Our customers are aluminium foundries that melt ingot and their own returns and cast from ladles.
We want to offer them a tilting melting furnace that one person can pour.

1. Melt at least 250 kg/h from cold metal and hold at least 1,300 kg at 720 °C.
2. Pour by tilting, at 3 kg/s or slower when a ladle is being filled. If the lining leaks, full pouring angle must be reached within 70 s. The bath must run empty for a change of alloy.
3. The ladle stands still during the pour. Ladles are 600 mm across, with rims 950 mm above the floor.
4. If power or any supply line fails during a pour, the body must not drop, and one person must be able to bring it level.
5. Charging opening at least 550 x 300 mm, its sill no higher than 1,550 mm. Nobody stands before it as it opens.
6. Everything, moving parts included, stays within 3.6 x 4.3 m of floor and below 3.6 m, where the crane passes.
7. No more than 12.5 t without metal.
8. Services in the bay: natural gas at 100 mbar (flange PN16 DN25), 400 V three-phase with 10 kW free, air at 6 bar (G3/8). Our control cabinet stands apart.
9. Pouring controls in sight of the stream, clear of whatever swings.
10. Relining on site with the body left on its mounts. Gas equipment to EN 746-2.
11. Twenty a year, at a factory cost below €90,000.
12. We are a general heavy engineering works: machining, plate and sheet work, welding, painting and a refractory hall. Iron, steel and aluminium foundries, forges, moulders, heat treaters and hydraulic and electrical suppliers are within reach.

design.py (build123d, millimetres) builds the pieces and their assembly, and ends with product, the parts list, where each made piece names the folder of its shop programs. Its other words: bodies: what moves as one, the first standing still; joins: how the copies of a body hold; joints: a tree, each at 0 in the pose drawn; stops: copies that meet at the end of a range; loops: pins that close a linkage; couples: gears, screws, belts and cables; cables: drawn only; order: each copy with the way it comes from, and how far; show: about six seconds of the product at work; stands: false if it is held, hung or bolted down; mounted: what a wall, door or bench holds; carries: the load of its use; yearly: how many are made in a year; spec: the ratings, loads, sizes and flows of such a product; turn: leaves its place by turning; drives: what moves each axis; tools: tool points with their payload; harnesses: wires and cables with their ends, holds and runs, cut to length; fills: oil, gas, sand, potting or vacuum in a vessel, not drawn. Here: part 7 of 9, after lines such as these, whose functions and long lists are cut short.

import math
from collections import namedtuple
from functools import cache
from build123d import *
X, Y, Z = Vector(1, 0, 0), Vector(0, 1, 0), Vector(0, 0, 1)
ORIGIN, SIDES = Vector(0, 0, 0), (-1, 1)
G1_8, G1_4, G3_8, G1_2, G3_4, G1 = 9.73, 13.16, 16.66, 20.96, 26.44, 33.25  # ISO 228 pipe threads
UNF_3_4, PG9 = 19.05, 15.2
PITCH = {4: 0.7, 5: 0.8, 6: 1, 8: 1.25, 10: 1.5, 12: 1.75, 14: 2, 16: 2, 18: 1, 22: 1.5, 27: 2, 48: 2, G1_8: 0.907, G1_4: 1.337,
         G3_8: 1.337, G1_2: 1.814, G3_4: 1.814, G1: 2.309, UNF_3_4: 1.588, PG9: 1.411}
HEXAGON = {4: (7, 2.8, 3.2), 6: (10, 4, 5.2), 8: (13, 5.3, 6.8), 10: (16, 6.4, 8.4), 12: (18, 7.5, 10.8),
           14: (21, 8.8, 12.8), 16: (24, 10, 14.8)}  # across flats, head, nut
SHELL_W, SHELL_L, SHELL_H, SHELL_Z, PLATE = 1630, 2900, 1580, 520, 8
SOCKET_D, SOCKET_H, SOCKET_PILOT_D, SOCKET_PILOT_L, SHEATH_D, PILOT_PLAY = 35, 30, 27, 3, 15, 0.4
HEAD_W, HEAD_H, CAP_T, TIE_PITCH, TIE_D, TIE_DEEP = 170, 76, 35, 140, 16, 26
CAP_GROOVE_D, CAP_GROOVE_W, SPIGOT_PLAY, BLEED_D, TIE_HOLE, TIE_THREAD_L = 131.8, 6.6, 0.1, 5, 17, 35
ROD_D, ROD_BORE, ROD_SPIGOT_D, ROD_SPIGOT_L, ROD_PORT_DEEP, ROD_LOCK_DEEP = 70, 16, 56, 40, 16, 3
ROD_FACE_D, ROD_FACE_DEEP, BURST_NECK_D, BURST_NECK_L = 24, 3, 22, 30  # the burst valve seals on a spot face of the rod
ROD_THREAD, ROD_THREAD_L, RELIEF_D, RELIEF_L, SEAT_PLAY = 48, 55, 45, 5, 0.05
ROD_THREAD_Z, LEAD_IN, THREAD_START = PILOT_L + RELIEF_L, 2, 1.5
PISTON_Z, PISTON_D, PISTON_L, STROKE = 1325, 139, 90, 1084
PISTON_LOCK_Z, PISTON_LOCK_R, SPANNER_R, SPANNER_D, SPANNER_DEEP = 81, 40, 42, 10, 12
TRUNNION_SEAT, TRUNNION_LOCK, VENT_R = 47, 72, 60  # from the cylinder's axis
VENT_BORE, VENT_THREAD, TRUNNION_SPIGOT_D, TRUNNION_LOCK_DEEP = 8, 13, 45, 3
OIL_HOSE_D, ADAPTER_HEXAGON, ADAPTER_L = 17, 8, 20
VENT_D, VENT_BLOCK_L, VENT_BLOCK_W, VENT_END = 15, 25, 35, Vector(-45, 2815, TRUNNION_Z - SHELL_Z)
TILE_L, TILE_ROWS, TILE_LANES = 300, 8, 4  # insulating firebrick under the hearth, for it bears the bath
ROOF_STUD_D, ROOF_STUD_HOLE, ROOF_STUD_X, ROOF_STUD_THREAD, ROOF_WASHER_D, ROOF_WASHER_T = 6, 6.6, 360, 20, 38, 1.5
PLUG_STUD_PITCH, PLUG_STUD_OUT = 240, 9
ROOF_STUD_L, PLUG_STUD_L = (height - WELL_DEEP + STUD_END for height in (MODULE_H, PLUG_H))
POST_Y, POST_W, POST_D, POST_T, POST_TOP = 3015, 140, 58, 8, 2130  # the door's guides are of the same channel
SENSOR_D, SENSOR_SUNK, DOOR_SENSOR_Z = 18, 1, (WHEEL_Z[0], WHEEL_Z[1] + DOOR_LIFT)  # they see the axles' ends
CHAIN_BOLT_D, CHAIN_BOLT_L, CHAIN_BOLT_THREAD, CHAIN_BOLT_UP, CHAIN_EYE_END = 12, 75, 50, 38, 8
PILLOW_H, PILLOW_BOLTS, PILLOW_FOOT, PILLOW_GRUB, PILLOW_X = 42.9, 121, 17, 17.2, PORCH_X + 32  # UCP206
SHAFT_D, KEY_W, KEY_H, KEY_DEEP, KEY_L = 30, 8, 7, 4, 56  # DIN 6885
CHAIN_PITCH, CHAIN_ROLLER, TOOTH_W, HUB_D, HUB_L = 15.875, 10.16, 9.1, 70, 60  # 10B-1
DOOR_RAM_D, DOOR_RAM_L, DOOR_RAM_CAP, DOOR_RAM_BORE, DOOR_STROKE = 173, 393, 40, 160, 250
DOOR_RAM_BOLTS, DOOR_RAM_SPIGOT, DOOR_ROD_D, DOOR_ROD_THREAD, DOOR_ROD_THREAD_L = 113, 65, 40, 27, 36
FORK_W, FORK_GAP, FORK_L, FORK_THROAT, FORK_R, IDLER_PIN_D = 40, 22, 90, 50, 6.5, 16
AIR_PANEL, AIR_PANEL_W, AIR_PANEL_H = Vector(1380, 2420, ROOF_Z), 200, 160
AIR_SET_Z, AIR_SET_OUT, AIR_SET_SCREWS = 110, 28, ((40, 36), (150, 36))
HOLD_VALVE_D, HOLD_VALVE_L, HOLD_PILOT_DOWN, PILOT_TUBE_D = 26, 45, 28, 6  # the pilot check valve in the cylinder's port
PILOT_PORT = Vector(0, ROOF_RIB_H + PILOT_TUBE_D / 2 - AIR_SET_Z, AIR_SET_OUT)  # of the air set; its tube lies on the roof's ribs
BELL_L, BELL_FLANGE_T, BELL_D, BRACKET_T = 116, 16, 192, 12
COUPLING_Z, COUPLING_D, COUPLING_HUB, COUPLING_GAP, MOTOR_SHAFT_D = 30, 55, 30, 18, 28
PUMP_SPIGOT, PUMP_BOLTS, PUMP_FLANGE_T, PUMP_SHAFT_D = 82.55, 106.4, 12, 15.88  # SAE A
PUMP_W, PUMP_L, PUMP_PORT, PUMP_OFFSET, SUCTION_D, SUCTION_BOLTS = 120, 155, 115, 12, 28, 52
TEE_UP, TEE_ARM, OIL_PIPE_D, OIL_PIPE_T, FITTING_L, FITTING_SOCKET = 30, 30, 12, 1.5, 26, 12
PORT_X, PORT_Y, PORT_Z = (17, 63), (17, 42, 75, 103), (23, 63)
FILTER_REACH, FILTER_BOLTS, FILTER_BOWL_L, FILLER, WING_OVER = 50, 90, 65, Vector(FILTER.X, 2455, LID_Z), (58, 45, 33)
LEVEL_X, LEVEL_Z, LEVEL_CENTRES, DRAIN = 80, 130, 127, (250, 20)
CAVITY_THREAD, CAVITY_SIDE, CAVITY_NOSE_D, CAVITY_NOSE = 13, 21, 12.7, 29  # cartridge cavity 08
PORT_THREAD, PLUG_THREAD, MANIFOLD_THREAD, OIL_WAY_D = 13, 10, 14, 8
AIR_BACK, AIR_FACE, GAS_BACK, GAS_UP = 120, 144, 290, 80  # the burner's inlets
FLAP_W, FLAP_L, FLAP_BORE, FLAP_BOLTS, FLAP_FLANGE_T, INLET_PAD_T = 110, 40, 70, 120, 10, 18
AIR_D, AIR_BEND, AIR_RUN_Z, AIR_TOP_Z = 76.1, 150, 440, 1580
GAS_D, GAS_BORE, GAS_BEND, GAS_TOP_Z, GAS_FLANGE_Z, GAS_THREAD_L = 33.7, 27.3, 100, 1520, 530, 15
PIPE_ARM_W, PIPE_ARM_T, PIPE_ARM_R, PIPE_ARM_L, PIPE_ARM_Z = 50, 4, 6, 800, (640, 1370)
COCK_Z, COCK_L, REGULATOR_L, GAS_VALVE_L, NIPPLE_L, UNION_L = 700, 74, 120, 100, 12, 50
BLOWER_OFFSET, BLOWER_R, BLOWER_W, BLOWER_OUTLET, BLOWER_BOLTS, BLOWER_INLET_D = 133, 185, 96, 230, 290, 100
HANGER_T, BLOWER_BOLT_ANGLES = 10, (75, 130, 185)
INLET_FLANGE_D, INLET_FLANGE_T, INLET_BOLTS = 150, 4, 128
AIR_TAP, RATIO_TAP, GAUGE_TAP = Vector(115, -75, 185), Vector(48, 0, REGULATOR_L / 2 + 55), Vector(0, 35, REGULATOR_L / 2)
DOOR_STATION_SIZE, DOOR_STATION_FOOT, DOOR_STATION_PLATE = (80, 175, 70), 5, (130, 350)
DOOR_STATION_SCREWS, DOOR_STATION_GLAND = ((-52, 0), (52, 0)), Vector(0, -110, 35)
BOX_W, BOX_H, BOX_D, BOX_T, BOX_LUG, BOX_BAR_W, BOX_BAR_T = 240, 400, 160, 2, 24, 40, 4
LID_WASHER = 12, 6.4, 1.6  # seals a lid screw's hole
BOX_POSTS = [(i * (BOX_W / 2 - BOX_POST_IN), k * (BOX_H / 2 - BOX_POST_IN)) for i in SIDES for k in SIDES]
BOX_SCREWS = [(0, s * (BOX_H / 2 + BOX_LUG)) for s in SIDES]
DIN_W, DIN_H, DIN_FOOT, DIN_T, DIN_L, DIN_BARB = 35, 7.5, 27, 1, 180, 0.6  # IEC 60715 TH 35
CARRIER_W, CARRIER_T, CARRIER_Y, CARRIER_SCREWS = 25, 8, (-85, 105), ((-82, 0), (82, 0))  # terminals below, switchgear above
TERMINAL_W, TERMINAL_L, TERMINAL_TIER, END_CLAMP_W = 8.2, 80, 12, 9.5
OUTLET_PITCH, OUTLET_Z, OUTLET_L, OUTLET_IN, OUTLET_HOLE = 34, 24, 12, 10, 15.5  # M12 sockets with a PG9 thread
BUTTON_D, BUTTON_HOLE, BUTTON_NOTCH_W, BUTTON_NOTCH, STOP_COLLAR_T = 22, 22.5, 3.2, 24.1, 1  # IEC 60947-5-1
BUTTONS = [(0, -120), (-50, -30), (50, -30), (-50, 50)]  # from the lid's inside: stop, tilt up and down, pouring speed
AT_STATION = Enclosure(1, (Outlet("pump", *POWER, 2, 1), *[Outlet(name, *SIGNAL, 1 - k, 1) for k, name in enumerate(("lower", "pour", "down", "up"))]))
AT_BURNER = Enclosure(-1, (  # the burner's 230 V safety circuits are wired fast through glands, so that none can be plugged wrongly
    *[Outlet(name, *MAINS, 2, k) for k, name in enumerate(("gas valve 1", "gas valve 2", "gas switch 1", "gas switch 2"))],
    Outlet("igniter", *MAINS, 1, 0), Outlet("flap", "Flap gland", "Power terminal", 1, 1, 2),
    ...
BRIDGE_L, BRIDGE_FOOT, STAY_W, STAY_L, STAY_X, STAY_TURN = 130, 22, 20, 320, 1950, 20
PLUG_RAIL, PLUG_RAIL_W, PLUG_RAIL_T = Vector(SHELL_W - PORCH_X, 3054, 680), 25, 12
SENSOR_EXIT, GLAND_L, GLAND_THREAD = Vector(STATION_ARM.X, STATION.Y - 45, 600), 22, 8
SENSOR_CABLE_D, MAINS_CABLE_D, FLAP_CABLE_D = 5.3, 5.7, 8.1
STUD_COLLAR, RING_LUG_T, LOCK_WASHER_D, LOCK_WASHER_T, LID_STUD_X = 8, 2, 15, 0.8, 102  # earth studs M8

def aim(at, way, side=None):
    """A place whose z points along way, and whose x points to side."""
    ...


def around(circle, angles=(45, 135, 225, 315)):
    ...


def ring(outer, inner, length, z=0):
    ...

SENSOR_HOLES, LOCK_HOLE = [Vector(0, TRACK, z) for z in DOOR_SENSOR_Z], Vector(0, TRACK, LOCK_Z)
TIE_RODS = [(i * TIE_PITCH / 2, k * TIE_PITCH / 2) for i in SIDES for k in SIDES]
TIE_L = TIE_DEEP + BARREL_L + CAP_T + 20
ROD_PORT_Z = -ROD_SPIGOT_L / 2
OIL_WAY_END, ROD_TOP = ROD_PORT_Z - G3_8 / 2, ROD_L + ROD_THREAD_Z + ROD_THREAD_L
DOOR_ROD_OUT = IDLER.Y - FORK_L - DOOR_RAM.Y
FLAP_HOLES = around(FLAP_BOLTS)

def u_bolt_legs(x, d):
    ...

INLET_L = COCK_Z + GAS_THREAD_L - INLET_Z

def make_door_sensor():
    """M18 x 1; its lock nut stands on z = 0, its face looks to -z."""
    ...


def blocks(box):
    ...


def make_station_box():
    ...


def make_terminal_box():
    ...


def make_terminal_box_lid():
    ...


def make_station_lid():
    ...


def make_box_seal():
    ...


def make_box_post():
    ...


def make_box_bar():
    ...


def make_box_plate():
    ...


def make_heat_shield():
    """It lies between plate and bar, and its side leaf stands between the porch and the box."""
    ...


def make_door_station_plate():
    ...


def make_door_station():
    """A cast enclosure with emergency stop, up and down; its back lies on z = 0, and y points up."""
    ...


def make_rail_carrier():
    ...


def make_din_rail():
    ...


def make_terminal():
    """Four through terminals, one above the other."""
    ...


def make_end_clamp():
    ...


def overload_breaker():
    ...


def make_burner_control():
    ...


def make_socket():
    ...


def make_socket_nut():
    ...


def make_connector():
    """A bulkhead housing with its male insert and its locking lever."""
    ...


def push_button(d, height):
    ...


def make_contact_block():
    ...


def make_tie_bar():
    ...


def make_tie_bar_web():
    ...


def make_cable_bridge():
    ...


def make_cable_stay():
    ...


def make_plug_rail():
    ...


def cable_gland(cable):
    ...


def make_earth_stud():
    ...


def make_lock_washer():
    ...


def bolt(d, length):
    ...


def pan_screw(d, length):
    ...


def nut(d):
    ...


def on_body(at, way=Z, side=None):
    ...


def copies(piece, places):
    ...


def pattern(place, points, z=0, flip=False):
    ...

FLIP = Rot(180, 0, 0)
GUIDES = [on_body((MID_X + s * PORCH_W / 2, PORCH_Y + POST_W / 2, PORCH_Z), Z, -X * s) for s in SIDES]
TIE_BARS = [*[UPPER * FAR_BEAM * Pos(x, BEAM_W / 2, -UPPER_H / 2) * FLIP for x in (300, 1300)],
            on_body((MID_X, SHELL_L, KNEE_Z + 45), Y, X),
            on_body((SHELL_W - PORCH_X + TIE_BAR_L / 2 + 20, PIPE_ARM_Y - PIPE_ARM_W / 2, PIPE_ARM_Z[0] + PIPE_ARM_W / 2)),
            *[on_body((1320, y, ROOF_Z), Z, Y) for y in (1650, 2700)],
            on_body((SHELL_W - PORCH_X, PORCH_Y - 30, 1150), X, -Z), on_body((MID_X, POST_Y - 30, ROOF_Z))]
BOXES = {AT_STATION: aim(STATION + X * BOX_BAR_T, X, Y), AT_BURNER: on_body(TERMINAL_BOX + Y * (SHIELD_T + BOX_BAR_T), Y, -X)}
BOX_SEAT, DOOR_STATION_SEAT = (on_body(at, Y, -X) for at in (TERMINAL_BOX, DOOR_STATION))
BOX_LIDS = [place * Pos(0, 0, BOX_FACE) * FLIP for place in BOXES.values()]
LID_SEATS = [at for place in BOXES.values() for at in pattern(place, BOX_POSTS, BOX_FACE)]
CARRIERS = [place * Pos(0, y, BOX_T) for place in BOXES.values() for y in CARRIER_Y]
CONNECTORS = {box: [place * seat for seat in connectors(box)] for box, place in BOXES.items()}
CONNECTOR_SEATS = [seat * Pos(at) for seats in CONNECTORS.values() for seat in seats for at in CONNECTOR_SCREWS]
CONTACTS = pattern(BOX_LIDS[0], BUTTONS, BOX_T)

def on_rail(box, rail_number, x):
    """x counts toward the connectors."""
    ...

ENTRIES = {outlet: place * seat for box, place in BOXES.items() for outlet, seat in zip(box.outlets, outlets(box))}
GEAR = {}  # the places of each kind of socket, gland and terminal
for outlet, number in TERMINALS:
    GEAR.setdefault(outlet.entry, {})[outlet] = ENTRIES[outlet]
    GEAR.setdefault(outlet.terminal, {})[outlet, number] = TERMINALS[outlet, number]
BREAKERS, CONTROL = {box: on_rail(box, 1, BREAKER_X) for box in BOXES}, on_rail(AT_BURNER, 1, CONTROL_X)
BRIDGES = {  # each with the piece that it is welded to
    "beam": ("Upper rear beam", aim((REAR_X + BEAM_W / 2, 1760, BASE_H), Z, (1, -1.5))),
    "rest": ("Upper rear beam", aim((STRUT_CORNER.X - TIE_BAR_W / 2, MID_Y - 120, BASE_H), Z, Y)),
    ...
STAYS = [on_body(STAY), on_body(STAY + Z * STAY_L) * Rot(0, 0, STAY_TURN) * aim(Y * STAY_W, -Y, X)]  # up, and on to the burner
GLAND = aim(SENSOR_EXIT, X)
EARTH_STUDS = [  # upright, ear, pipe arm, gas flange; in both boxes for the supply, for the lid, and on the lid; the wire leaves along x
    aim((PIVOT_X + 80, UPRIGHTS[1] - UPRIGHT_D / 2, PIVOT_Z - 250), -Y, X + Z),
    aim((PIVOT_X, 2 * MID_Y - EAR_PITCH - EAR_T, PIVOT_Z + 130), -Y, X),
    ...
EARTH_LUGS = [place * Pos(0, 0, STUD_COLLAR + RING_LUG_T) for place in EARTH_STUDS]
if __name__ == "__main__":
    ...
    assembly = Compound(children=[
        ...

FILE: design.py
        *copies(make_door_sensor(), [GUIDES[1] * aim(at, -X) for at in SENSOR_HOLES]),  # Door sensor
        *copies(make_tie_bar(), TIE_BARS),  # Tie bar
        *copies(make_tie_bar_web(), TIE_BARS),  # Tie bar web
        *copies(make_cable_bridge(), [place for _, place in BRIDGES.values()]),  # Cable bridge
        *copies(make_cable_stay(), [place * Pos(-STAY_W / 2, 0) for place in STAYS]),  # Cable stay
        on_body(PLUG_RAIL) * make_plug_rail(),  # Plug rail-1
        GLAND * cable_gland(SENSOR_CABLE_D),  # Cable gland-1
        *copies(make_earth_stud(), EARTH_STUDS),  # Earth stud
        *copies(make_lock_washer(), EARTH_LUGS),  # Lock washer
        *copies(nut(8), [place * Pos(0, 0, LOCK_WASHER_T) * Rot(0, 0, 30) for place in EARTH_LUGS]),  # Earth nut
        DOOR_STATION_SEAT * make_door_station_plate(),  # Door station plate-1
        DOOR_STATION_SEAT * make_door_station(),  # Door station-1
        *copies(bolt(6, 12), pattern(DOOR_STATION_SEAT, DOOR_STATION_SCREWS, DOOR_STATION_FOOT)),  # Screw M6x12
        BOX_SEAT * make_box_plate(),  # Box plate-1
        BOX_SEAT * make_heat_shield(),  # Heat shield-1
        BOXES[AT_STATION] * make_station_box(),  # Station box-1
        BOXES[AT_BURNER] * make_terminal_box(),  # Terminal box-1
        *copies(make_box_bar(), [place * Pos(0, 0, -BOX_BAR_T) for place in BOXES.values()]),  # Box bar
        *copies(bolt(8, 16), [at for place in BOXES.values() for at in pattern(place, BOX_SCREWS)]),  # Box screw
        *copies(make_box_post(), [at for place in BOXES.values() for at in pattern(place, BOX_POSTS, BOX_T)]),  # Box post
        *copies(make_rail_carrier(), CARRIERS),  # Rail carrier
        *copies(make_din_rail(), [place * Pos(0, 0, CARRIER_T) for place in CARRIERS]),  # DIN rail
        *copies(pan_screw(5, 8), [at for place in CARRIERS for at in pattern(place, CARRIER_SCREWS, CARRIER_T + DIN_T)]),  # Rail screw
        *copies(make_terminal(), GEAR["Power terminal"].values()),  # Power terminal
        *copies(make_terminal(), GEAR["Signal terminal"].values()),  # Signal terminal
        *copies(make_terminal(), GEAR["Thermocouple terminal"].values()),  # Thermocouple terminal
        *copies(make_end_clamp(), [on_rail(box, 0, s * (len(blocks(box)) * TERMINAL_W + END_CLAMP_W) / 2) for box in BOXES for s in SIDES]),  # End clamp
        BREAKERS[AT_STATION] * overload_breaker(),  # Pump overload breaker-1
        BREAKERS[AT_BURNER] * overload_breaker(),  # Blower overload breaker-1
        CONTROL * make_burner_control(),  # Burner control-1
        *copies(make_socket(), GEAR["Power socket"].values()),  # Power socket
        *copies(make_socket(), GEAR["Signal socket"].values()),  # Signal socket
        *copies(make_socket(), GEAR["Thermocouple socket"].values()),  # Thermocouple socket
        *copies(make_socket(), GEAR["Door station socket"].values()),  # Door station socket
        *copies(cable_gland(MAINS_CABLE_D), GEAR["Mains gland"].values()),  # Mains gland
        *copies(cable_gland(FLAP_CABLE_D), GEAR["Flap gland"].values()),  # Flap gland
        *copies(make_socket_nut(), [seat * Pos(0, 0, -BOX_T) * FLIP for seat in ENTRIES.values()]),  # Socket nut
        *copies(make_connector(), [seats[0] for seats in CONNECTORS.values()]),  # Power connector
        *copies(make_connector(), [seats[1] for seats in CONNECTORS.values()]),  # Signal connector
        *copies(pan_screw(4, 12), [seat * Pos(0, 0, 4) for seat in CONNECTOR_SEATS]),  # Connector screw
        *copies(nut(4), [seat * Pos(0, 0, -BOX_T) * FLIP for seat in CONNECTOR_SEATS]),  # Nut M4
        BOX_LIDS[0] * make_station_lid(),  # Station lid-1
        BOX_LIDS[1] * make_terminal_box_lid(),  # Terminal box lid-1
        *copies(make_box_seal(), [place * Pos(0, 0, BOX_T) for place in BOX_LIDS]),  # Box seal
        *copies(ring(*LID_WASHER), LID_SEATS),  # Lid washer
        *copies(pan_screw(6, 16), [seat * Pos(0, 0, LID_WASHER[2]) for seat in LID_SEATS]),  # Lid screw
        BOX_LIDS[0] * Pos(BUTTONS[0]) * FLIP * ring(60, BUTTON_HOLE, STOP_COLLAR_T),  # Stop collar-1
        BOX_LIDS[0] * Pos(*BUTTONS[0], -STOP_COLLAR_T) * FLIP * push_button(40, 36),  # Emergency stop-1
        *copies(push_button(24, 14), pattern(BOX_LIDS[0], BUTTONS[1:3], flip=True)),  # Push button
        BOX_LIDS[0] * Pos(BUTTONS[3]) * FLIP * push_button(22, 28),  # Speed knob-1
        CONTACTS[0] * make_contact_block(),  # Stop contacts-1
        *copies(make_contact_block(), CONTACTS[1:3]),  # Button contact
        CONTACTS[3] * make_contact_block(),  # Speed potentiometer-1
    ])


# ---------------------------------------------------------------- product

SILVER, GREY = "#c3cbcb paint", "dark grey paint"
S235, S355, BRONZE, HEAT_STEEL = "mild steel S235", "structural steel S355", "bronze CuSn12", "stainless steel 310"
STAINLESS, CASTABLE, FIBRE = "stainless steel 304", "castable refractory ceramic", "ceramic fibre board"
FELT = "felt"  # of ceramic fibre, for 1260 C


def made(material, finish, names):
    return {name: {"folder": name.lower().replace(" ", "_"), "material": material, "finish": finish} for name in names.split(", ")}


def unit(name, material, finish, grams, *threads):
    return {"bought": name, "material": material, "finish": finish, "grams": grams, **({"threads": threads} if threads else {})}


def thread(male, d, at, way, length):
    return {"male": male, "d": d, "pitch": PITCH[d], "from": Vector(at), "to": Vector(at) + way * length}


def stud(d, length):
    return thread(True, d, ORIGIN, -Z, length)


def tapped(d, at, way, length):
    return thread(False, d, at, way, length)


def gas_ports(length):
    return tapped(G1, ORIGIN, Z, GAS_THREAD_L + 1), tapped(G1, Z * length, -Z, GAS_THREAD_L + 1)


def named(text):
    """Copies from a list such as "Keeper-2, Tie rod-1..4, Piston"."""
    found = []
    for item in text.split(", "):
        name, _, numbers = item.rpartition("-")
        if item.startswith("@") or not numbers[0].isdigit():
            found.append(item if item.startswith("@") else f"{item}-1")
        else:
            ends = numbers.split("..")
            found += [f"{name}-{k}" for k in range(int(ends[0]), int(ends[-1]) + 1)]
    return found


def join(how, hosts, guests):
    """Each guest to its host: all to one, or an equal share to each."""
    hosts, guests = named(hosts), named(guests)
    return [[guest, hosts[k * len(hosts) // len(guests)], how] for k, guest in enumerate(guests)]


def put(text, way=None, travel=40, **more):
    return {"put": named(text), **({"from": way, "travel": travel} if way is not None else {}), **more}


def one_by_one(text, *way, **more):
    return [put(name, *way, **more) for name in named(text)]


def group(name, *steps):
    return {"group": name, "steps": steps}


def high(at):
    """A point of the furnace body, counted from the floor."""
    return Vector(at) + Z * SHELL_Z


PUMP_MOTOR = "induction motor IEC 100L B5, 3 kW, 1430 rpm, 400 V 6.6 A, box at the side"
OIL_PUMP = "gear pump 14 cm3, cast iron, SAE A, 210 bar"
GAS_BURNER = "nozzle-mixing gas burner 350 kW with igniter 230 V 100 W and UV flame detector"
FLAP_ACTUATOR = "rotary actuator 230 V 10 W, 3 N m, 90 degrees in 30 s, end switches, D-bore 12"
AIR_BLOWER = "combustion air blower with motor, 1.5 kW, 400 V 3.2 A, 5700 rpm by its own converter, 400 m3/h at 50 mbar"
PILLOW = "pillow block bearing UCP206 for 180 C, shaft 30"
DOOR_CYLINDER = "round air cylinder 160 x 250, cushioned, long rod 40 with M27x2, 4 x M12, G3/8, FKM seals, 10 bar, piston switch 24 V"
CHAIN_IDLER = "idler sprocket 10B-1, 15 teeth, on a sealed ball bearing, bore 16"
COUPLING = "jaw coupling 24, keyed bores 28 and 15.88, 60 N m"
GAS_COCK = "gas ball valve G1, female, lever, DN 25"

pieces = {
    **made(S235, SILVER,
           "Pedestal foot, Upright foot, Lower near beam, Upper near beam, Lower rear beam, Upper rear beam, Lower far beam, "
           "Upper far beam, Lower front beam, Upper front beam, Beam cap, Upright stub, Near upright, Far upright, "
           "Pedestal cheek, Lower pedestal end, Upper pedestal end, Pedestal top, Foot gusset, Seam gusset, Rest block, "
           "Sensor bracket, Keeper, Rear plate, Front plate, End panel, Door wall, Floor plate, Floor beam, Floor bar, "
           "Corner bar, Wall rib, Lug rib, Knee rib, Bracket rib, End rib, Narrow rail, Middle rail, Wide rail, Knee rail, "
           "Corner rail, Long rail, Drilled rail, Side rim, End rim, Porch rim, Lug cheek, Cable tube, Striker bar, "
           "Probe flange, Probe socket, Probe sleeve, Clamp arm, Half clamp, Spout cheek, Spout chin, Sill plate, Sill gusset, "
           "Porch cheek, Door frame, Rear guide, Front guide, Port tube, Port flange, Roof plate, Roof rib, "
           "Cross rib, Coaming bar, Hatch lid, Hatch handle, Flue cone, Damper boss, Damper quadrant, Damper lever, "
           "Weld socket, Vent pipe, Vent block, Door pan, Door rib, Rear post, Front post, Head angle, Ram plate, Air panel, "
           "Pump bracket, Tank shelf, Pressure pipe, Return pipe, Blower hanger, Air pipe, Pipe arm, Box plate, Tie bar, "
           "Cable bridge, Cable stay, Lift post, Floor tie, Bracket rail, Door yoke, Lock sleeve, Strut rest, Flap flange, "
           "Plug rail, Tie bar web, Proving boss, Roof shield, Launder post, Launder channel, Station arm, Station post, "
           "Chain arm, Door pad, Door station plate"),
    **made("aluminium 5052-H32", "aluminium", "Heat shield"),
    **made(S235, "light grey paint", "Station box, Station lid, Terminal box, Terminal box lid, Box bar, Box post, Rail carrier"),
    **made("foam", "black rubber", "Box seal"),  # closed-cell EPDM
    **made(S355, SILVER,
           "Pivot block, Pedestal eye, Lifting eye, Pivot ear, Pivot boss, Inner boss, Bracket arm, Far bracket arm, Cylinder head, "
           "Cylinder barrel, Cylinder cap, Clevis head, Clevis cheek, Keeper cheek, Chain lug, Chain strap, Rod fork, Door cam, "
           "Safety strut, Strut cheek, Strut shoe, Strut heel"),
    **made(S235, GREY, "Tank floor, Tank suction wall, Tank gauge wall, Tank lid, Tank baffle, Tank cover, Suction pipe, "
                       "Suction flange, Suction stub, Outfall pipe, Filler chute"),
    **made("rubber NBR", "black rubber", "Cover gasket, Flap gasket"),
    **made(S235, "yellow paint", "Gas inlet pipe, Gas pipe"),
    **made(S355, "steel", "Stop tube, Door axle, Chain bolt"),
    **made("copper", SILVER, "Door air tube, Pilot tube"),
    **made("copper", "copper", "Impulse tube"),
    **made("steel C45", "steel", "Pivot pin, Clevis pin, Trunnion pin, Vent trunnion pin, Door wheel, Lock bolt"),
    **made("alloy steel 42CrMo4", "steel", "Hoist shaft, Strut pin"),  # the shaft bears the cylinder's full pull if the door jams
    **made("steel C45", "chrome", "Piston rod"),
    **made("alloy steel 42CrMo4", SILVER, "Tie rod"),
    **made("ductile iron", "steel", "Piston"),
    **made("aluminium 6061-T6", "aluminium", "Manifold, Flap housing"),
    **made(STAINLESS, "stainless steel", "Air flap, Flap spindle"),
    **made(BRONZE, "bronze", "Pivot bush, Floating bush, Eye bush, Trunnion bush, Gland bush"),
    **made(HEAT_STEEL, "stainless steel", "Wall anchor, Door anchor, Roof stud, Plug stud, Damper shaft, Damper disc, Spout plug handle"),
    **made(FIBRE, "#ece8df ceramic",
           "Wall board, Post board, Spout board, Burner board, Knee board, End board, Probe board, "
           "Slope board, Breast board, Jamb board, Door board, End module, Corner module, Crown module, Side module, "
           "Sheath module, Hatch module, Well plug, Hatch plug, Sill board, Cheek board, Head board, Lintel board, Spout plug"),
    **made("firebrick", "#d9c39a ceramic", "Floor tile, Toe tile"),
    **made(FELT, "white fabric", "Burner gasket, Cone blanket"),
    **made(CASTABLE, "#cdbfa5 ceramic", "Safety lining, Upper wall, Door lining, Cone liner"),
    **made(CASTABLE, "#b3ada2 ceramic", "Hearth, Spout block, Burner block, Door surround, Launder lining"),
    **made(CASTABLE, "#6f6f6c ceramic", "Slag band"),
    **{name: {"bought": f"ISO4017 {size}"} for name, size in {
        "Gusset bolt": "M16x45", "Corner bolt": "M14x25", "Floor bolt": "M12x25", "Burner bolt": "M12x30",
        "Door stop bolt": "M12x45", "Motor bolt": "M12x55", "Tank bolt": "M10x16", "Blower bolt": "M10x25",
        "Keeper bolt": "M10x30", "Damper bolt": "M10x30", "Pump bolt": "M10x30", "Pillow bolt": "M14x45",
        "Idler bolt": "M16x60", "Door cylinder bolt": "M12x30", "Box screw": "M8x16", "Manifold screw": "M8x20",
        "Suction bolt": "M8x25", "Probe screw": "M6x10", "Screw M6x12": "M6x12", "Strap screw": "M6x20",
        "Filter screw": "M6x20", "Cover screw": "M6x16", "Striker screw": "M6x10", "Inlet screw": "M6x10",
        "Flap bolt": "M8x70", "Actuator screw": "M6x16"}.items()},
    **{name: {"bought": f"ISO7045 {size}"} for name, size in {
        "Flap screw": "M4x6", "Connector screw": "M4x12", "Rail screw": "M5x8", "Lid screw": "M6x16"}.items()},
    **{f"Nut M{d}": {"bought": f"ISO4032 M{d}"} for d in (4, 6, 8, 10, 12, 14, 16)},
    **{f"Lock nut M{d}": unit(f"all-metal lock nut ISO 7719 M{d}", "steel", "zinc steel", grams, tapped(d, ORIGIN, Z, HEXAGON[d][2]))
       for d, grams in ((6, 2.5), (12, 16), (16, 35))},
    "Lid washer": {"bought": "NYLON M6"},
    "Washer M14": {"bought": "ISO7089 M14"},
    "Wing nut": {"bought": "DIN315 M10"},
    "Grub screw": {"bought": "ISO4026 M6x6"},
    "Set screw": {"bought": "ISO4026 M8x12"},
    "Trunnion screw": {"bought": "ISO4026 M8x16"},
    "Rod lock screw": {"bought": "ISO4026 M10x30"},
    "Piston lock screw": {"bought": "ISO4026 M8x12"},
    "Earth nut": {"bought": "ISO4032 M8"},
    "Chain nut": {"bought": "ISO4032 M12"},
    "Plug nut": {"bought": "ISO4032 M6"},
    "Lock handle": unit("half-length grooved pin ISO 8745 8 x 80", "steel", "steel", 31),
    "Earth stud": unit("earthing weld stud M8 x 14 with collar 16, ISO 13918", "mild steel", "copper", 18,
                       thread(True, 8, Z * STUD_COLLAR, Z, 14)),
    **{name: unit(f"brass cable gland PG9, {kind}, IP68", "brass", "nickel", 22, stud(PG9, GLAND_THREAD)) for name, kind in (
        ("Cable gland", "cable 4 to 8 mm"), ("Mains gland", "silicone insert, cable 4 to 7 mm"), ("Flap gland", "silicone insert, cable 6 to 9 mm"))},
    "Lock washer": unit("serrated lock washer DIN 6798 A 8.4", "spring steel", "zinc steel", 1),
    "Grease nipple": unit("straight cone-head grease nipple R1/8", "steel", "zinc steel", 7, stud(G1_8, 5.5)),
    "Screw plug": unit("screw plug DIN 908 G1/8", "steel", "zinc steel", 7, stud(G1_8, 8)),
    "Drain plug": unit("screw plug DIN 908 G1/2", "steel", "zinc steel", 45, stud(G1_2, 14)),
    "Sealing ring": unit("flat sealing ring DIN 7603 10 x 14 x 1, copper", "copper", "copper", 0.7),
    "Drain sealing ring": unit("flat sealing ring DIN 7603 21 x 26 x 1.5, copper", "copper", "copper", 2.5),
    "Roof washer": unit("washer 6.6 x 38 x 1.5 for refractory studs", HEAT_STEEL, "stainless steel", 13),
    "Lining nut": unit("hexagon nut M6 for refractory studs", HEAT_STEEL, "stainless steel", 2.5, tapped(6, ORIGIN, Z, HEXAGON[6][2])),
    "Cap O-ring": unit("O-ring 131 x 5", "rubber FKM", "black rubber", 15),
    "Piston O-ring": unit("O-ring 47 x 3", "rubber FKM", "black rubber", 2),
    "Suction O-ring": unit("O-ring 33 x 2.5", "rubber FKM", "black rubber", 1),
    "Suction strainer": unit("suction strainer G3/4, 125 micron, 25 L/min", "stainless steel", "stainless steel", 200,
                             tapped(G3_4, ORIGIN, Z, 16)),
    "Strainer fitting": unit("cutting-ring fitting G3/4 for pipe 28", "steel", "zinc steel", 150, stud(G3_4, 12)),
    "Impulse fitting": unit("compression fitting G1/4 for tube 8", "brass", "nickel", 40, stud(G1_4, 12)),
    "Rod seal": unit("hydraulic rod seal 70 x 85 x 10, polyurethane u-cup, 400 bar", "rubber PU", "blue rubber", 18),
    "Piston seal": unit("hydraulic piston seal 140 x 125 x 10, polyurethane u-cup, 400 bar", "rubber PU", "blue rubber", 31),
    "Rod wiper": unit("rod wiper 70 x 80 x 7, metal-cased", "rubber FKM", "black rubber", 25),
    "Guide tape": unit("piston guide tape 15 x 2.5, bronze-filled PTFE", "PTFE", "brown plastic", 48),
    "Air fitting": unit("compression fitting G3/8 for tube 10", "brass", "nickel", 60, stud(G3_8, 12)),
    "Pilot fitting": unit("compression fitting G1/8 for tube 6", "brass", "nickel", 25, stud(G1_8, 8)),
    "Door check valve": unit("pilot-operated air check valve G3/8 with meter-in throttle, pilot G1/8, FKM seals, 10 bar", "brass", "nickel", 220,
                             stud(G3_8, 12), tapped(G3_8, Z * HOLD_VALVE_L, -Z, 14),
                             tapped(G1_8, (-HOLD_PILOT_DOWN, 0, HOLD_VALVE_L), -Z, PLUG_THREAD)),
    "Oil hose end": unit("hose fitting with swivel nut G3/8, 60 degree cone, DN10, 330 bar", "steel", "zinc steel", 90,
                         tapped(G3_8, Z * ADAPTER_L, -Z, 10)),
    "Hose adapter": unit("adapter fitting G3/8 to G3/8, 60 degree cone", "steel", "zinc steel", 55, stud(G3_8, 12),
                         thread(True, G3_8, Z * ADAPTER_L, -Z, 12)),
    "Burst valve": unit("hose burst valve G3/8 with face seal, shuts at 30 l/min, 60 degree cone G3/8", "steel", "zinc steel", 135,
                        thread(True, G3_8, -Z * BURST_NECK_L, -Z, 12), thread(True, G3_8, Z * ADAPTER_L, -Z, 12)),
    "Vent swivel": unit("rotary fitting G1/4 for pipe 15", "steel", "zinc steel", 60, stud(G1_4, 12)),
    "Vent elbow": unit("cutting-ring elbow fitting G1/4 for pipe 15", "steel", "zinc steel", 160,
                       thread(True, G1_4, -X * VENT_END.X, X, 10)),
    "Vent breather": unit("sintered breather G1/4", "bronze", "bronze", 50, stud(G1_4, 8)),
    "Door rope": unit("ceramic fibre rope seal 25 square, 1260 C", FELT, "white fabric", 850),
    "Wheel bush": unit("graphite-plugged bronze bush 25 x 32 x 40, runs dry to 300 C", "bronze", "bronze", 90),
    "Axle washer": unit("support washer DIN 988 S25 x 35 x 2", "spring steel", "steel", 7),
    "Circlip": {**unit("shaft circlip DIN 471 25 x 1.2, groove 23.9 x 1.3", "spring steel", "blackened steel", 2), "flexible": True},
    "Connecting link": unit("roller chain connecting link 10B-1", "steel", "grey steel", 14),
    "Pillow block": unit(PILLOW, "cast iron", GREY, 1150),

    "Pillow ring": unit(PILLOW, "bearing steel 100Cr6", "bright steel", 150, tapped(6, (SHAFT_D / 2, 0, PILLOW_GRUB), X, 5.3)),
    "Hoist sprocket": unit("sprocket 10B-1, 38 teeth, bored to order: hub 60 long, bore 30, keyway 8, two holes 6.5", "steel C45", SILVER, 3150,
                           tapped(8, (HUB_D / 2, 0, HUB_L / 2), -X, 16.5)),
    "Sprocket key": unit("parallel key DIN 6885 A 8 x 7 x 56", "steel C45", "steel", 24),
    "Idler sprocket": unit(CHAIN_IDLER, "steel C45", "blackened steel", 260),
    "Idler ring": unit(CHAIN_IDLER, "bearing steel 100Cr6", "bright steel", 45),
    "Door cylinder": unit(DOOR_CYLINDER, "steel", SILVER, 19000, tapped(G3_8, -Z * DOOR_RAM_L, Z, 14),
                          tapped(G1_4, (0, DOOR_RAM_D / 2, -DOOR_RAM_CAP / 2), -Y, 12),
                          *[tapped(12, at, -Z, 22) for at in around(DOOR_RAM_BOLTS)]),
    "Door cylinder rod": unit(DOOR_CYLINDER, "steel C45", "chrome", 7500,
                              thread(True, DOOR_ROD_THREAD, Z * DOOR_ROD_OUT, Z, DOOR_ROD_THREAD_L)),
    "Air set": unit("air valve unit G3/8: lockable dump valve, filter regulator with gauge, 3/3 solenoid valve 24 V 5 W closed "
                    "at rest, exhaust throttle, pilot outlet G1/8", "aluminium", "aluminium", 1550, tapped(G1_8, PILOT_PORT, X, PLUG_THREAD),
                    tapped(G3_8, Z * AIR_SET_OUT, X, 14), tapped(G3_8, (AIR_PANEL_W, 0, AIR_SET_OUT), -X, 14)),
    "Pump motor": unit(PUMP_MOTOR, "aluminium", SILVER, 18480),
    "Pump motor cowl": unit(PUMP_MOTOR, "mild steel", SILVER, 630),
    "Pump motor shaft": unit(PUMP_MOTOR, "steel C45", "blackened steel", 1890),
    "Bell housing": unit("bell housing IEC 100 B5 to SAE A, 116 long", "aluminium", SILVER, 2200,
                         *[tapped(10, (s * PUMP_BOLTS / 2, 0, BELL_L), -Z, 18) for s in SIDES]),
    **{name: unit(COUPLING, "steel", "steel", grams, tapped(8, (d / 2, 0, COUPLING_HUB / 2), X, (COUPLING_D - d) / 2))
       for name, d, grams in (("Motor hub", MOTOR_SHAFT_D, 440), ("Pump hub", PUMP_SHAFT_D, 540))},
    "Coupling spider": unit(COUPLING, "rubber PU", "red rubber", 21),
    "Pump": unit(OIL_PUMP, "cast iron", "#c9a227 paint", 8500, tapped(G3_8, (PUMP_W / 2, PUMP_OFFSET, PUMP_PORT), -X, 14),
                 *[tapped(8, (s * SUCTION_BOLTS / 2, PUMP_W / 2, PUMP_PORT), -Y, 18) for s in SIDES]),
    "Pump shaft": unit(OIL_PUMP, "steel", "steel", 120),
    "Level gauge": unit("column sight gauge for oil, hollow bolts M10 127 apart", "PC", "clear", 160,
                        *[thread(True, 10, X * s * LEVEL_CENTRES / 2, -Z, 15) for s in SIDES]),
    "Tank filler": unit("filler breather G1, 10 micron", "steel", "chrome", 150, stud(G1, 8)),
    "Return filter": unit("flanged return filter 30 L/min, 10 micron, inlet G3/8, outlet G1/2 below, element drawn from above", "aluminium", GREY, 520,
                          tapped(G3_8, (FILTER_REACH, 0, PORT_Z[0]), -X, 14), tapped(G1_2, -Z * FILTER_BOWL_L, Z, 14)),
    "Outfall fitting": unit("cutting-ring fitting G1/2 for pipe 18", "steel", "zinc steel", 95, stud(G1_2, 12)),
    "Suction coupling": unit("flexible pipe coupling clamp 28 with FKM sleeve", "stainless steel", "stainless steel", 160),
    **{name: unit(f"cartridge valve size 8, {kind}, 3/4-16 UNF, 20 L/min", "steel", "zinc steel", grams, stud(UNF_3_4, CAVITY_THREAD - 2))
       for name, kind, grams in (("Check valve", "poppet check, leak-free", 60), ("Relief valve", "relief at 80 bar", 140),
                                 ("Hand valve", "pull-to-open poppet with orifice, spring return, blocks side to nose", 110),
                                 ("Pouring valve", "proportional flow regulator, pressure-compensated, open at rest, 24 V 20 W", 420),
                                 ("Lowering valve", "proportional solenoid poppet, closed at rest, blocks side to nose, 24 V 20 W", 420))},
    "Pipe fitting": unit("cutting-ring fitting G3/8 for pipe 12", "steel", "zinc steel", 65, stud(G3_8, 12)),
    "Pump tee": unit("cutting-ring tee fitting G3/8 for pipe 12, gauge port G1/4", "steel", "zinc steel", 190, stud(G3_8, 12),
                     tapped(G1_4, (0, TEE_ARM, TEE_UP), -Y, 13)),
    "Oil gauge": unit("pressure gauge 63, 0 to 160 bar, G1/4", "stainless steel", "stainless steel", 210, stud(G1_4, 12)),
    "Burner": unit(GAS_BURNER, "cast iron", GREY, 38000, tapped(G1, (GAS_UP, 0, GAS_BACK), -X, GAS_THREAD_L + 1),
                   tapped(G1_4, AIR_TAP, -X, PORT_THREAD),
                   *[tapped(8, (AIR_FACE, y, AIR_BACK + z), -X, INLET_PAD_T) for y, z in FLAP_HOLES]),
    "Mixing head": unit(GAS_BURNER, HEAT_STEEL, "stainless steel", 220),
    "Spark electrode": unit(GAS_BURNER, "alumina ceramic", "white ceramic", 250),
    "Ignition transformer": unit(GAS_BURNER, "PA6", "black plastic", 220),
    "Flame detector": unit(GAS_BURNER, "aluminium", "aluminium", 200),
    "Sight glass": unit(GAS_BURNER, "brass", "nickel", 60),
    "Flap actuator": unit(FLAP_ACTUATOR, "aluminium", GREY, 850),
    "Actuator hub": unit(FLAP_ACTUATOR, "steel", "steel", 120),
    "Blower": unit(AIR_BLOWER, "aluminium", GREY, 27000,
                   *[tapped(10, (x, y, BLOWER_W / 2), -Z, 16) for x, y in around(BLOWER_BOLTS, BLOWER_BOLT_ANGLES)],
                   *[tapped(6, (x, y, -BLOWER_W / 2), Z, 6) for x, y in around(INLET_BOLTS)]),
    "Blower wheel": unit(AIR_BLOWER, "aluminium", "aluminium", 3000),
    "Air filter": unit("inlet air filter 400 m3/h with flanged elbow 100 and clogging switch 24 V", "steel", GREY, 2500),
    "Pipe coupling": unit("pipe coupling clamp 76.1 with silicone sleeve", "stainless steel", "stainless steel", 600),
    **{name: unit(f"U-bolt clamp M8 for pipe {d}", "steel", "zinc steel", grams,
                  *[thread(True, 8, (x, -d / 2 - PIPE_ARM_W - 12), Y, 30) for x in u_bolt_legs(0, d)])
       for name, d, grams in (("Air U-bolt", AIR_D, 130), ("Gas U-bolt", GAS_D, 88))},
    "Gas flange": unit("threaded flange PN16 DN25, EN 1092-1 type 13", "steel", "yellow paint", 1200,
                       tapped(G1, Z * 28, -Z, GAS_THREAD_L + 1)),
    "Gas cock": unit(GAS_COCK, "brass", "nickel", 420, *gas_ports(COCK_L)),
    "Gas cock handle": unit(GAS_COCK, "steel", "yellow plastic", 120),
    "Gas regulator": unit("gas filter regulator G1, 100 to 70 mbar, 35 m3/h", "aluminium", "aluminium", 1000, *gas_ports(REGULATOR_L),
                          tapped(G1_4, GAUGE_TAP, -Y, PORT_THREAD)),
    "Gas gauge": unit("capsule pressure gauge 63, 0 to 160 mbar, G1/4", "stainless steel", "stainless steel", 190, stud(G1_4, 12)),
    "Ratio regulator": unit("air/gas ratio regulator G1, 1:1", "aluminium", "aluminium", 1100, *gas_ports(REGULATOR_L),
                            tapped(G1_4, RATIO_TAP, -Z, PORT_THREAD)),
    "Gas valve": unit("gas safety solenoid valve G1, class A, spring-closed, 230 V 30 W", "aluminium", "aluminium", 1800,
                      *gas_ports(GAS_VALVE_L), tapped(G1_4, (0, 35, GAS_VALVE_L / 2), -Y, 11)),
    "Gas nipple": unit("hexagon nipple G1", "malleable iron", "zinc steel", 140, stud(G1, GAS_THREAD_L),
                       thread(True, G1, Z * NIPPLE_L, Z, GAS_THREAD_L)),
    "Gas union": unit("compression union fitting G1 for pipe 33.7", "malleable iron", "zinc steel", 450, stud(G1, GAS_THREAD_L)),
    "Pressure switch": unit("gas and air pressure switch 5 to 150 mbar, G1/4, 230 V", "aluminium", "black plastic", 200,
                            stud(G1_4, 10)),
    **{name: unit(kind, "stainless steel", "aluminium", grams, stud(G1_2, 15)) for name, kind, grams in (
        ("Chamber thermocouple", "duplex thermocouple K for control and limit, 15 x 400, G1/2, head, 1150 C", 700),
        ("Bath thermocouple", "thermocouple K in a silicon nitride sheath, 15 x 1150, G1/2, head, 1150 C", 900))},
    "Tilt sensor": unit("inductive sensor M18, non-flush, 8 mm, 120 C, PNP 24 V, with lead", "brass", "nickel", 60,
                        thread(True, SENSOR_D, ORIGIN, -Z, 39)),
    "Door sensor": unit("inductive sensor M18, flush, 5 mm, 180 C, PNP 24 V, with lead", "stainless steel", "stainless steel", 60,
                        stud(SENSOR_D, POST_T - SENSOR_SUNK)),
    "DIN rail": unit("DIN rail TH 35 x 7.5, 180 long, punched", "steel", "zinc steel", 70),
    "End clamp": unit("snap-on end clamp for DIN rail", "PA6", "grey plastic", 12),
    "Power terminal": unit("DIN rail terminal block, three tiers and earthing foot, 4 mm2", "PA6", "grey plastic", 45),
    "Signal terminal": unit("DIN rail terminal block, four tiers, 4 mm2", "PA6", "blue plastic", 45),
    "Thermocouple terminal": unit("DIN rail terminal block, four tiers with bars of type K alloys", "PA6", "green plastic", 45),
    "Pump overload breaker": unit("motor overload breaker 400 V, 6.3 to 10 A, for DIN rail", "PA6", "grey plastic", 330),
    "Blower overload breaker": unit("motor overload breaker 400 V, 2.5 to 4 A, for DIN rail", "PA6", "grey plastic", 330),
    "Burner control": unit("burner control EN 298 with UV flame safeguard and fuse, 230 V, for DIN rail", "PC", "black plastic", 900),
    "Power socket": unit("M12 panel socket, S-coded, 4-pole, PG9, with leads", "brass", "nickel", 30, stud(PG9, OUTLET_IN)),
    "Signal socket": unit("M12 panel socket, A-coded, 4-pole, PG9, with leads", "brass", "nickel", 25, stud(PG9, OUTLET_IN)),
    "Thermocouple socket": unit("M12 panel socket, 4-pole, PG9, with type K contacts and leads", "brass", "nickel", 25, stud(PG9, OUTLET_IN)),
    "Door station socket": unit("M12 panel socket, A-coded, 8-pole, PG9, with leads", "brass", "nickel", 28, stud(PG9, OUTLET_IN)),
    "Door station": unit("push button station, die-cast, IP65: emergency stop with two breaks, up and down with one make each, 24 V",
                         "aluminium", "yellow paint", 850),
    "Speed knob": unit("potentiometer knob head 22, IP65", "PC", "black plastic", 25, stud(BUTTON_D, 14)),
    "Speed potentiometer": unit("potentiometer block 10 kilohm with ring nut and screw terminals", "PA6", "grey plastic", 35,
                                tapped(BUTTON_D, ORIGIN, Z, 16)),
    "Socket nut": unit("lock nut PG9", "brass", "nickel", 2.5, tapped(PG9, ORIGIN, Z, 3)),
    "Power connector": unit("heavy-duty bulkhead connector size 6B, 6 pins and earth, 500 V 16 A", "aluminium", GREY, 170),
    "Signal connector": unit("heavy-duty bulkhead connector size 6B, 34 pins, 10 A, type K contacts where thermocouples pass", "aluminium", GREY, 160),
    "Stop collar": unit("yellow ring 60 for a mushroom head 22", "PC", "yellow plastic", 3),
    "Emergency stop": unit("emergency stop mushroom head 40, latching, for a hole of 22", "PC", "red plastic", 45, stud(BUTTON_D, 14)),
    "Push button": unit("push button head 22, spring return, IP65", "PC", "black plastic", 18, stud(BUTTON_D, 14)),
    **{name: unit(f"switch contact block with ring nut, {kind}, 24 V", "PA6", "grey plastic", 35, tapped(BUTTON_D, ORIGIN, Z, 16))
       for name, kind in (("Stop contacts", "two positive-opening breaks"), ("Button contact", "one make"))},
}
CUT_THREADS = {
    "Tie rod": [thread(True, TIE_D, ORIGIN, Z, TIE_THREAD_L), thread(True, TIE_D, Z * TIE_L, -Z, TIE_THREAD_L)],
    "Cylinder head": [*[tapped(TIE_D, (x, y, HEAD_H / 2), -Z, TIE_DEEP + 4) for x, y in TIE_RODS],
                      *[tapped(8, (0, s * TRUNNION_LOCK, -HEAD_H / 2), Z, (HEAD_H - TRUNNION_SPIGOT_D) / 2) for s in SIDES]],
    "Piston rod": [thread(True, ROD_THREAD, Z * ROD_TOP, -Z, ROD_THREAD_L),
                   tapped(G3_8, (0, ROD_SPIGOT_D / 2, ROD_PORT_Z), -Y, ROD_PORT_DEEP)],
    "Piston": [tapped(ROD_THREAD, Z * ROD_THREAD_Z, Z, PISTON_L - ROD_THREAD_Z),
               tapped(8, (0, PISTON_LOCK_R, PISTON_LOCK_Z), -Y, PISTON_LOCK_R - ROD_THREAD / 2)],
    "Rod fork": [tapped(DOOR_ROD_THREAD, -Y * FORK_L, Y, DOOR_ROD_THREAD_L + 3)],
    "Chain bolt": [thread(True, CHAIN_BOLT_D, Z * (CHAIN_EYE_END - CHAIN_BOLT_L), Z, CHAIN_BOLT_THREAD)],
    "Roof stud": [thread(True, ROOF_STUD_D, Z * z, Z, ROOF_STUD_THREAD) for z in (0, ROOF_STUD_L)],
    "Plug stud": [thread(True, ROOF_STUD_D, Z * z, Z, ROOF_STUD_THREAD) for z in (0, PLUG_STUD_L + PLUG_STUD_OUT - ROOF_STUD_THREAD)],
    "Weld socket": [tapped(G1_2, Z * SOCKET_H, -Z, SOCKET_H + SOCKET_PILOT_L)],
    "Gas inlet pipe": [thread(True, G1, ORIGIN, Z, 18), thread(True, G1, Z * INLET_L, -Z, 18)],
}
for threaded, listed in CUT_THREADS.items():
    pieces[threaded]["threads"] = listed

REAR_RIBS = "Wall rib-1..3, Lug rib-1..2, Knee rib-1, Bracket rib-1..2"
REAR_RAILS = "Narrow rail-1..6, Middle rail-1..5, Bracket rail, Wide rail-1..6, Knee rail-1..3"
FRONT_RIBS = "Wall rib-4..7, Lug rib-3..4, Knee rib-2"
FRONT_RAILS = "Narrow rail-7..9, Middle rail-6..11, Wide rail-7..10"
END_RAILS = "Corner rail-1..6, Long rail-1..2, Drilled rail"
ARMS = "Bracket arm, Far bracket arm"
REAR_BOARDS = "Wall board-1..2, Post board, Knee board-1"
FRONT_BOARDS = "Wall board-3, Spout board, Burner board, Knee board-2"
DOOR_WALL_BOARDS = "Slope board-1..2, Breast board-1..2, Jamb board-1..2"
FLOOR_TILES, END_BOARDS = f"Toe tile-1..{TILE_LANES}, Floor tile-1..{TILE_ROWS * TILE_LANES}", "End board-1..2, Probe board"
LAID_MODULES = "End module-1..3, Corner module-1..2"
HUNG_MODULES = "Crown module-1..5, Side module-1..8, Sheath module-1..2, Hatch module-1..2"
BURNER_PARTS = "Burner, Mixing head, Spark electrode, Ignition transformer, Flame detector, Sight glass"
STATION_GEAR = "Power terminal, Signal terminal-1..4, End clamp-1..2"
BOX_GEAR = "Power terminal-2..11, Signal terminal-5..11, Thermocouple terminal-1..2, End clamp-3..4"

# Welds are MAG fillets: ribs and rails are stitched, walls and tank seal-welded. The corner bars and the door frame's foot
# are welded from the inside only, the cone from the outside; earth studs are drawn-arc welded. Pivot blocks, ears and
# arms are bored in line after welding.
# Set screws, flap screws and the bolts of keepers, pump and blower are set in thread-locking compound.
joins = [
    *join("weld", "Pedestal foot", "Lower rear beam, Pedestal cheek-1..2, Lower pedestal end, Foot gusset-1..2, Strut cheek-1..2, Strut rest"),
    *join("weld", "Upright foot-1..2", "Upright stub-1..2"),
    *join("weld", "Upright stub-1..2", "Lower near beam, Lower front beam, Near upright, Lower far beam, Lower front beam, Far upright"),
    *join("weld", "Near upright, Far upright", "Upper near beam, Upper front beam, Pivot block-1, Upper far beam, Upper front beam, Pivot block-2"),
    *join("weld", "Lower near beam, Lower far beam, Lower front beam", "Upper near beam, Upper far beam, Upper front beam"),
    *join("weld", "Lower rear beam", "Upper rear beam, Lower near beam, Lower far beam, Beam cap, Pedestal cheek-1..2, Seam gusset-1..2, Tank shelf"),
    *join("weld", "Upper rear beam", "Upper near beam, Upper far beam, Beam cap, Pedestal cheek-1..2, Seam gusset-3..4, Rest block, Sensor bracket, Pump bracket"),
    *join("weld", "Lower far beam", "Tank shelf"),
    *join("weld", "Pedestal cheek-1", "Lower pedestal end, Upper pedestal end, Pedestal top, Foot gusset-1, Seam gusset-1, Seam gusset-3"),
    *join("weld", "Pedestal cheek-2", "Lower pedestal end, Upper pedestal end, Pedestal top, Foot gusset-2, Seam gusset-2, Seam gusset-4"),
    *join("weld", "Pedestal top", "Pedestal eye"),
    *join("weld", "Launder post", "Upper front beam, Launder channel"),
    *join("glue", "Launder channel, Spout plug", "Launder lining, Spout plug handle"),
    *join("weld", "Station arm", "Far upright, Station post"),
    *join("press", "Pivot block-1..2", "Pivot bush-1..2, Floating bush-1..2"),
    *join("press", f"Pedestal eye, {ARMS}", "Eye bush, Trunnion bush-1..2"),
    *join("weld", "Floor plate", "Floor beam-1..8, Floor bar, Floor tie-1..2, Lift post-1..2, Rear plate, Front plate, Door wall"),
    *join("weld", "Rear plate", f"{REAR_RIBS}, {REAR_RAILS}, Door wall, Corner bar-1, Side rim-1, Lug cheek-1..4, {ARMS}, "
                                "Striker bar, Wall anchor-1..18, Floor beam-1..8, Floor tie-1..2, Lift post-1..2"),
    *join("weld", "Front plate", f"{FRONT_RIBS}, {FRONT_RAILS}, Door wall, Corner bar-2, Side rim-2, Lug cheek-5..8, Pivot ear-1..4, "
                                 "Spout cheek-1..2, Port tube, Wall anchor-19..33, Floor beam-1..8, Floor tie-1..2"),
    *join("weld", "End panel", f"End rib-1..4, {END_RAILS}, End rim, Probe flange, Clamp arm"),
    *join("weld", "Door wall", "Knee rib-3..4, Corner rail-7..12, Porch rim-1..2, Sill plate, Sill gusset-1..2, Porch cheek-1..2, "
                               "Blower hanger, Vent block"),
    *join("weld", "Bracket rail", f"{ARMS}, Bracket rib-1..2"),
    *join("weld", "Strut shoe", "Floor beam-4, Floor tie-1..2, Strut heel"),
    *join("weld", "Lifting eye-1..4", "Lug cheek-1..8"),
    *join("weld", "Pivot ear-1, Pivot ear-3", "Pivot boss-1..2"),
    *join("weld", "Pivot ear-1..4", "Inner boss-1..4"),
    *join("weld", "Cable tube", "Pivot ear-1..4"),
    *join("weld", "Probe socket", "Probe flange, Probe sleeve"),
    *join("weld", "Clamp arm, Port tube", "Half clamp, Port flange"),
    *join("weld", "Spout chin", "Spout cheek-1..2"),
    *join("weld", "Sill plate", "Sill gusset-1..2, Porch cheek-1..2, Rear guide, Front guide"),
    *join("weld", "Rear guide, Front guide", "Porch cheek-1, Door frame, Porch cheek-2, Door frame"),
    *join("weld", "Rear post, Rear post, Front post", "Ram plate, Head angle-1..2"),
    *join("weld", "Pipe arm-1..2", "Knee rib-4, Sill gusset-2, Knee rib-4, Porch cheek-2"),
    *join("weld", "Upper far beam, Upper far beam, Door wall, Pipe arm-1, Roof plate, Roof plate, Porch cheek-2, Roof plate",
          "Tie bar-1..8"),
    *join("weld", "Tie bar-1..8", "Tie bar web-1..8"),
    *join("weld", "Door station plate, Box plate", "Corner rail-8..9, Corner rail-11..12"),
    *join("weld", ", ".join(host for host, _ in BRIDGES.values()), f"Cable bridge-1..{len(BRIDGES)}"),
    *join("weld", "Pipe arm-1, Cable stay-1, Sill gusset-2", "Cable stay-1..2, Plug rail"),
    *join("weld", "Far upright, Pivot ear-4, Pipe arm-1, Gas flange, Station box, Terminal box", "Earth stud-1..6"),
    *join("weld", "Station box, Terminal box, Station lid, Terminal box lid", "Earth stud-7..10"),
    *[pair for guests in ("Box bar-1..2", "Box post-1..8", "Rail carrier-1..4") for pair in join("weld", "Station box, Terminal box", guests)],
    *join("glue", "Station lid, Terminal box lid", "Box seal-1..2"),
    *join("snap", "DIN rail-1", STATION_GEAR),
    *join("snap", "DIN rail-3", BOX_GEAR),
    *join("snap", "DIN rail-2, DIN rail-4, DIN rail-4", "Pump overload breaker, Blower overload breaker, Burner control"),
    *join("glue", "Rear plate, Front plate", f"{REAR_BOARDS}, {FRONT_BOARDS}"),
    *join("glue", "Door wall", DOOR_WALL_BOARDS),
    *join("glue", "Floor plate", FLOOR_TILES),
    *join("glue", "Sill plate, Porch cheek-1..2", "Sill board, Cheek board-1..2"),
    *join("glue", "Door surround", "Sill board, Lintel board, Head board"),
    *join("glue", "Safety lining", f"{FLOOR_TILES}, {END_BOARDS}, Hearth, Slag band, Upper wall"),
    *join("glue", "Slag band", "Hearth, Spout block, Door surround"),
    *join("glue", "Upper wall", f"Burner block, Spout block, Door surround, {LAID_MODULES}"),
    *join("weld", "Roof plate", "Side rim-1..2, Porch rim-1..2, Roof rib-1..2, Cross rib-1..3, Coaming bar-1..4, Flue cone, "
                                "Weld socket-1..2, Porch cheek-1..2, Rear post, Front post, Air panel, Roof shield"),
    *join("glue", "Sheath module-2, Side module-1..4, Crown module-1..5, Sheath module-1, Side module-5..8, "
                  "Hatch module-1..2", "Well plug-1..17"),
    *join("glue", "Hatch plug", "Well plug-18..21"),
    *join("weld", "Hatch lid", "Hatch handle-1..2"),
    *join("glue", "Hatch lid, Flue cone, Cone blanket, Door lining", "Hatch plug, Cone blanket, Cone liner, Door rope"),
    *join("glue", "Door pan", "Door board, Door lining"),
    *join("weld", "Flue cone", "Damper boss-1..2"),
    *join("weld", "Damper boss-2", "Damper quadrant"),
    *join("weld", "Damper shaft", "Damper disc, Damper lever"),
    *join("press", "Cylinder head", "Gland bush, Rod wiper"),
    *join("weld", "Clevis head", "Clevis cheek, Keeper cheek"),
    *join("crimp", "Vent pipe", "Vent elbow"),
    *join("weld", "Door pan", "Door anchor-1..6, Door rib-1..2, Door yoke, Door axle-1..4, Door pad-1..4"),
    *join("press", "Door wheel-1..4", "Wheel bush-1..4"),
    *join("press", "Lock bolt", "Lock handle"),
    *join("weld", "Rear guide, Front guide", "Door cam-1..8"),
    *join("weld", "Rear guide, Front guide", "Nut M12-1..2"),
    *join("weld", "Front guide, Rear post, Chain arm", "Lock sleeve, Chain arm, Chain lug"),
    *join("linked", "Chain strap-1, Chain strap-3, Chain strap-5, Chain bolt-1..2, Chain lug", "Connecting link-1..6"),
    *join("weld", "Tank suction wall", "Tank floor, Tank lid, Tank gauge wall, Suction pipe, Outfall pipe, Filler chute"),
    *join("weld", "Tank gauge wall", "Tank floor, Tank lid, Weld socket-3, Nut M10-1..2"),
    *join("weld", "Tank baffle", "Tank floor, Tank gauge wall"),
    *join("weld", "Suction stub, Tank lid", "Suction flange, Filler chute"),
    *join("clamp", "Suction coupling", "Suction stub, Suction pipe"),
    *join("crimp", "Outfall pipe", "Outfall fitting"),
    *join("crimp", "Suction pipe, Impulse tube, Impulse tube", "Strainer fitting, Impulse fitting-1..2"),
    *join("crimp", "Pressure pipe, Return pipe, Gas pipe", "Pump tee, Pipe fitting-1..3, Gas union-1..2"),
    *join("crimp", "Door air tube, Pilot tube", "Air fitting-1..2, Pilot fitting-1..2"),
    *join("clamp", "Pipe coupling", "Blower, Air pipe"),
    *join("weld", "Air pipe", "Flap flange, Proving boss"),
    *join("clamp", "Air pipe, Air pipe, Gas inlet pipe, Gas pipe", "Air U-bolt-1..2, Gas U-bolt-1..2"),
]


def fitted_box(box, name, gear, sockets, nuts):
    """A box is welded, painted and fitted out on the bench."""
    k = list(BOXES).index(box)
    front, side = BOXES[box].z_axis.direction, BOXES[box].x_axis.direction * box.side

    def its(piece, count=1):
        return f"{piece}-{k * count + 1}..{(k + 1) * count}"

    return group(name.lower(),
                 put(name), put(its("Box bar"), -front), put(f"Cable bridge-{list(BRIDGES).index(box) + 1}", front, BOX_D),
                 put(f"{its('Box post', 4)}, {its('Rail carrier', 2)}, Earth stud-{5 + k}, Earth stud-{7 + k}", front, BOX_D),
                 put(sockets, -Z), put(nuts, path=[Z * 15, front * BOX_D]),
                 put(f"{its('Power connector')}, {its('Signal connector')}", side), put(its("Connector screw", 8), side),
                 put(its("Nut M4", 8), path=[-side * 20, front * BOX_D]),
                 put(its("DIN rail", 2), front, BOX_D), put(its("Rail screw", 4), front, BOX_D),
                 *one_by_one(gear, front, BOX_D),
                 *[put(f"{piece}-{5 + k}, {piece}-{7 + k}", front, BOX_D) for piece in ("Lock washer", "Earth nut")])


order = [
    *[group(f"tie {k}", put(f"Tie bar-{k}"), put(f"Tie bar web-{k}", -place.z_axis.direction)) for k, place in enumerate(TIE_BARS, 1)],
    put("Pedestal foot"), put("Lower rear beam", Z), put("Lower near beam, Lower far beam", Z, 200),
    group("near foot", put("Upright foot-1"), put("Upright stub-1", Z)), put("@near foot", X),
    group("far foot", put("Upright foot-2"), put("Upright stub-2", Z)), put("@far foot", X),
    put("Lower front beam", Z, 200), put("Upper rear beam, Near upright, Far upright", Z),
    put("Upper near beam, Upper far beam, Upper front beam", Z, 1100), put("Beam cap", Y), put("Pivot block-1..2", Z),
    put("Pedestal cheek-1..2", -X), put("Lower pedestal end", -X), put("Upper pedestal end", -X), put("Pedestal top", Z, 130),
    put("Foot gusset-1, Seam gusset-1", -Y), put("Foot gusset-2, Seam gusset-2", Y), put("Seam gusset-3..4", Z, 270),
    put("Pedestal eye, Rest block, Sensor bracket, @tie 1, @tie 2, Cable bridge-1..4", Z),
    put("Launder post", Z), put("Launder channel", Z), put("Launder lining", Z, 100), put("Station arm", X), put("Station post", X, 60),
    put("Cable bridge-5, Cable bridge-16, Cable bridge-20, Earth stud-1", -Y), put("Cable bridge-6", X),
    put("Cable bridge-19, Cable bridge-21", Z),
    put("Tank shelf", Y), put("Pump bracket", -X), put("Strut cheek-1..2, Strut rest", Z), put("Safety strut", Z, 80),
    put("Strut pin", Y, 80), put("Axle washer-5", -Y), put("Circlip-5", -Y), put("Axle washer-6", Y), put("Circlip-6", Y),
    put("Gusset bolt-1..2", Z, 50), put("Nut M16-1..2", -Z, 30),
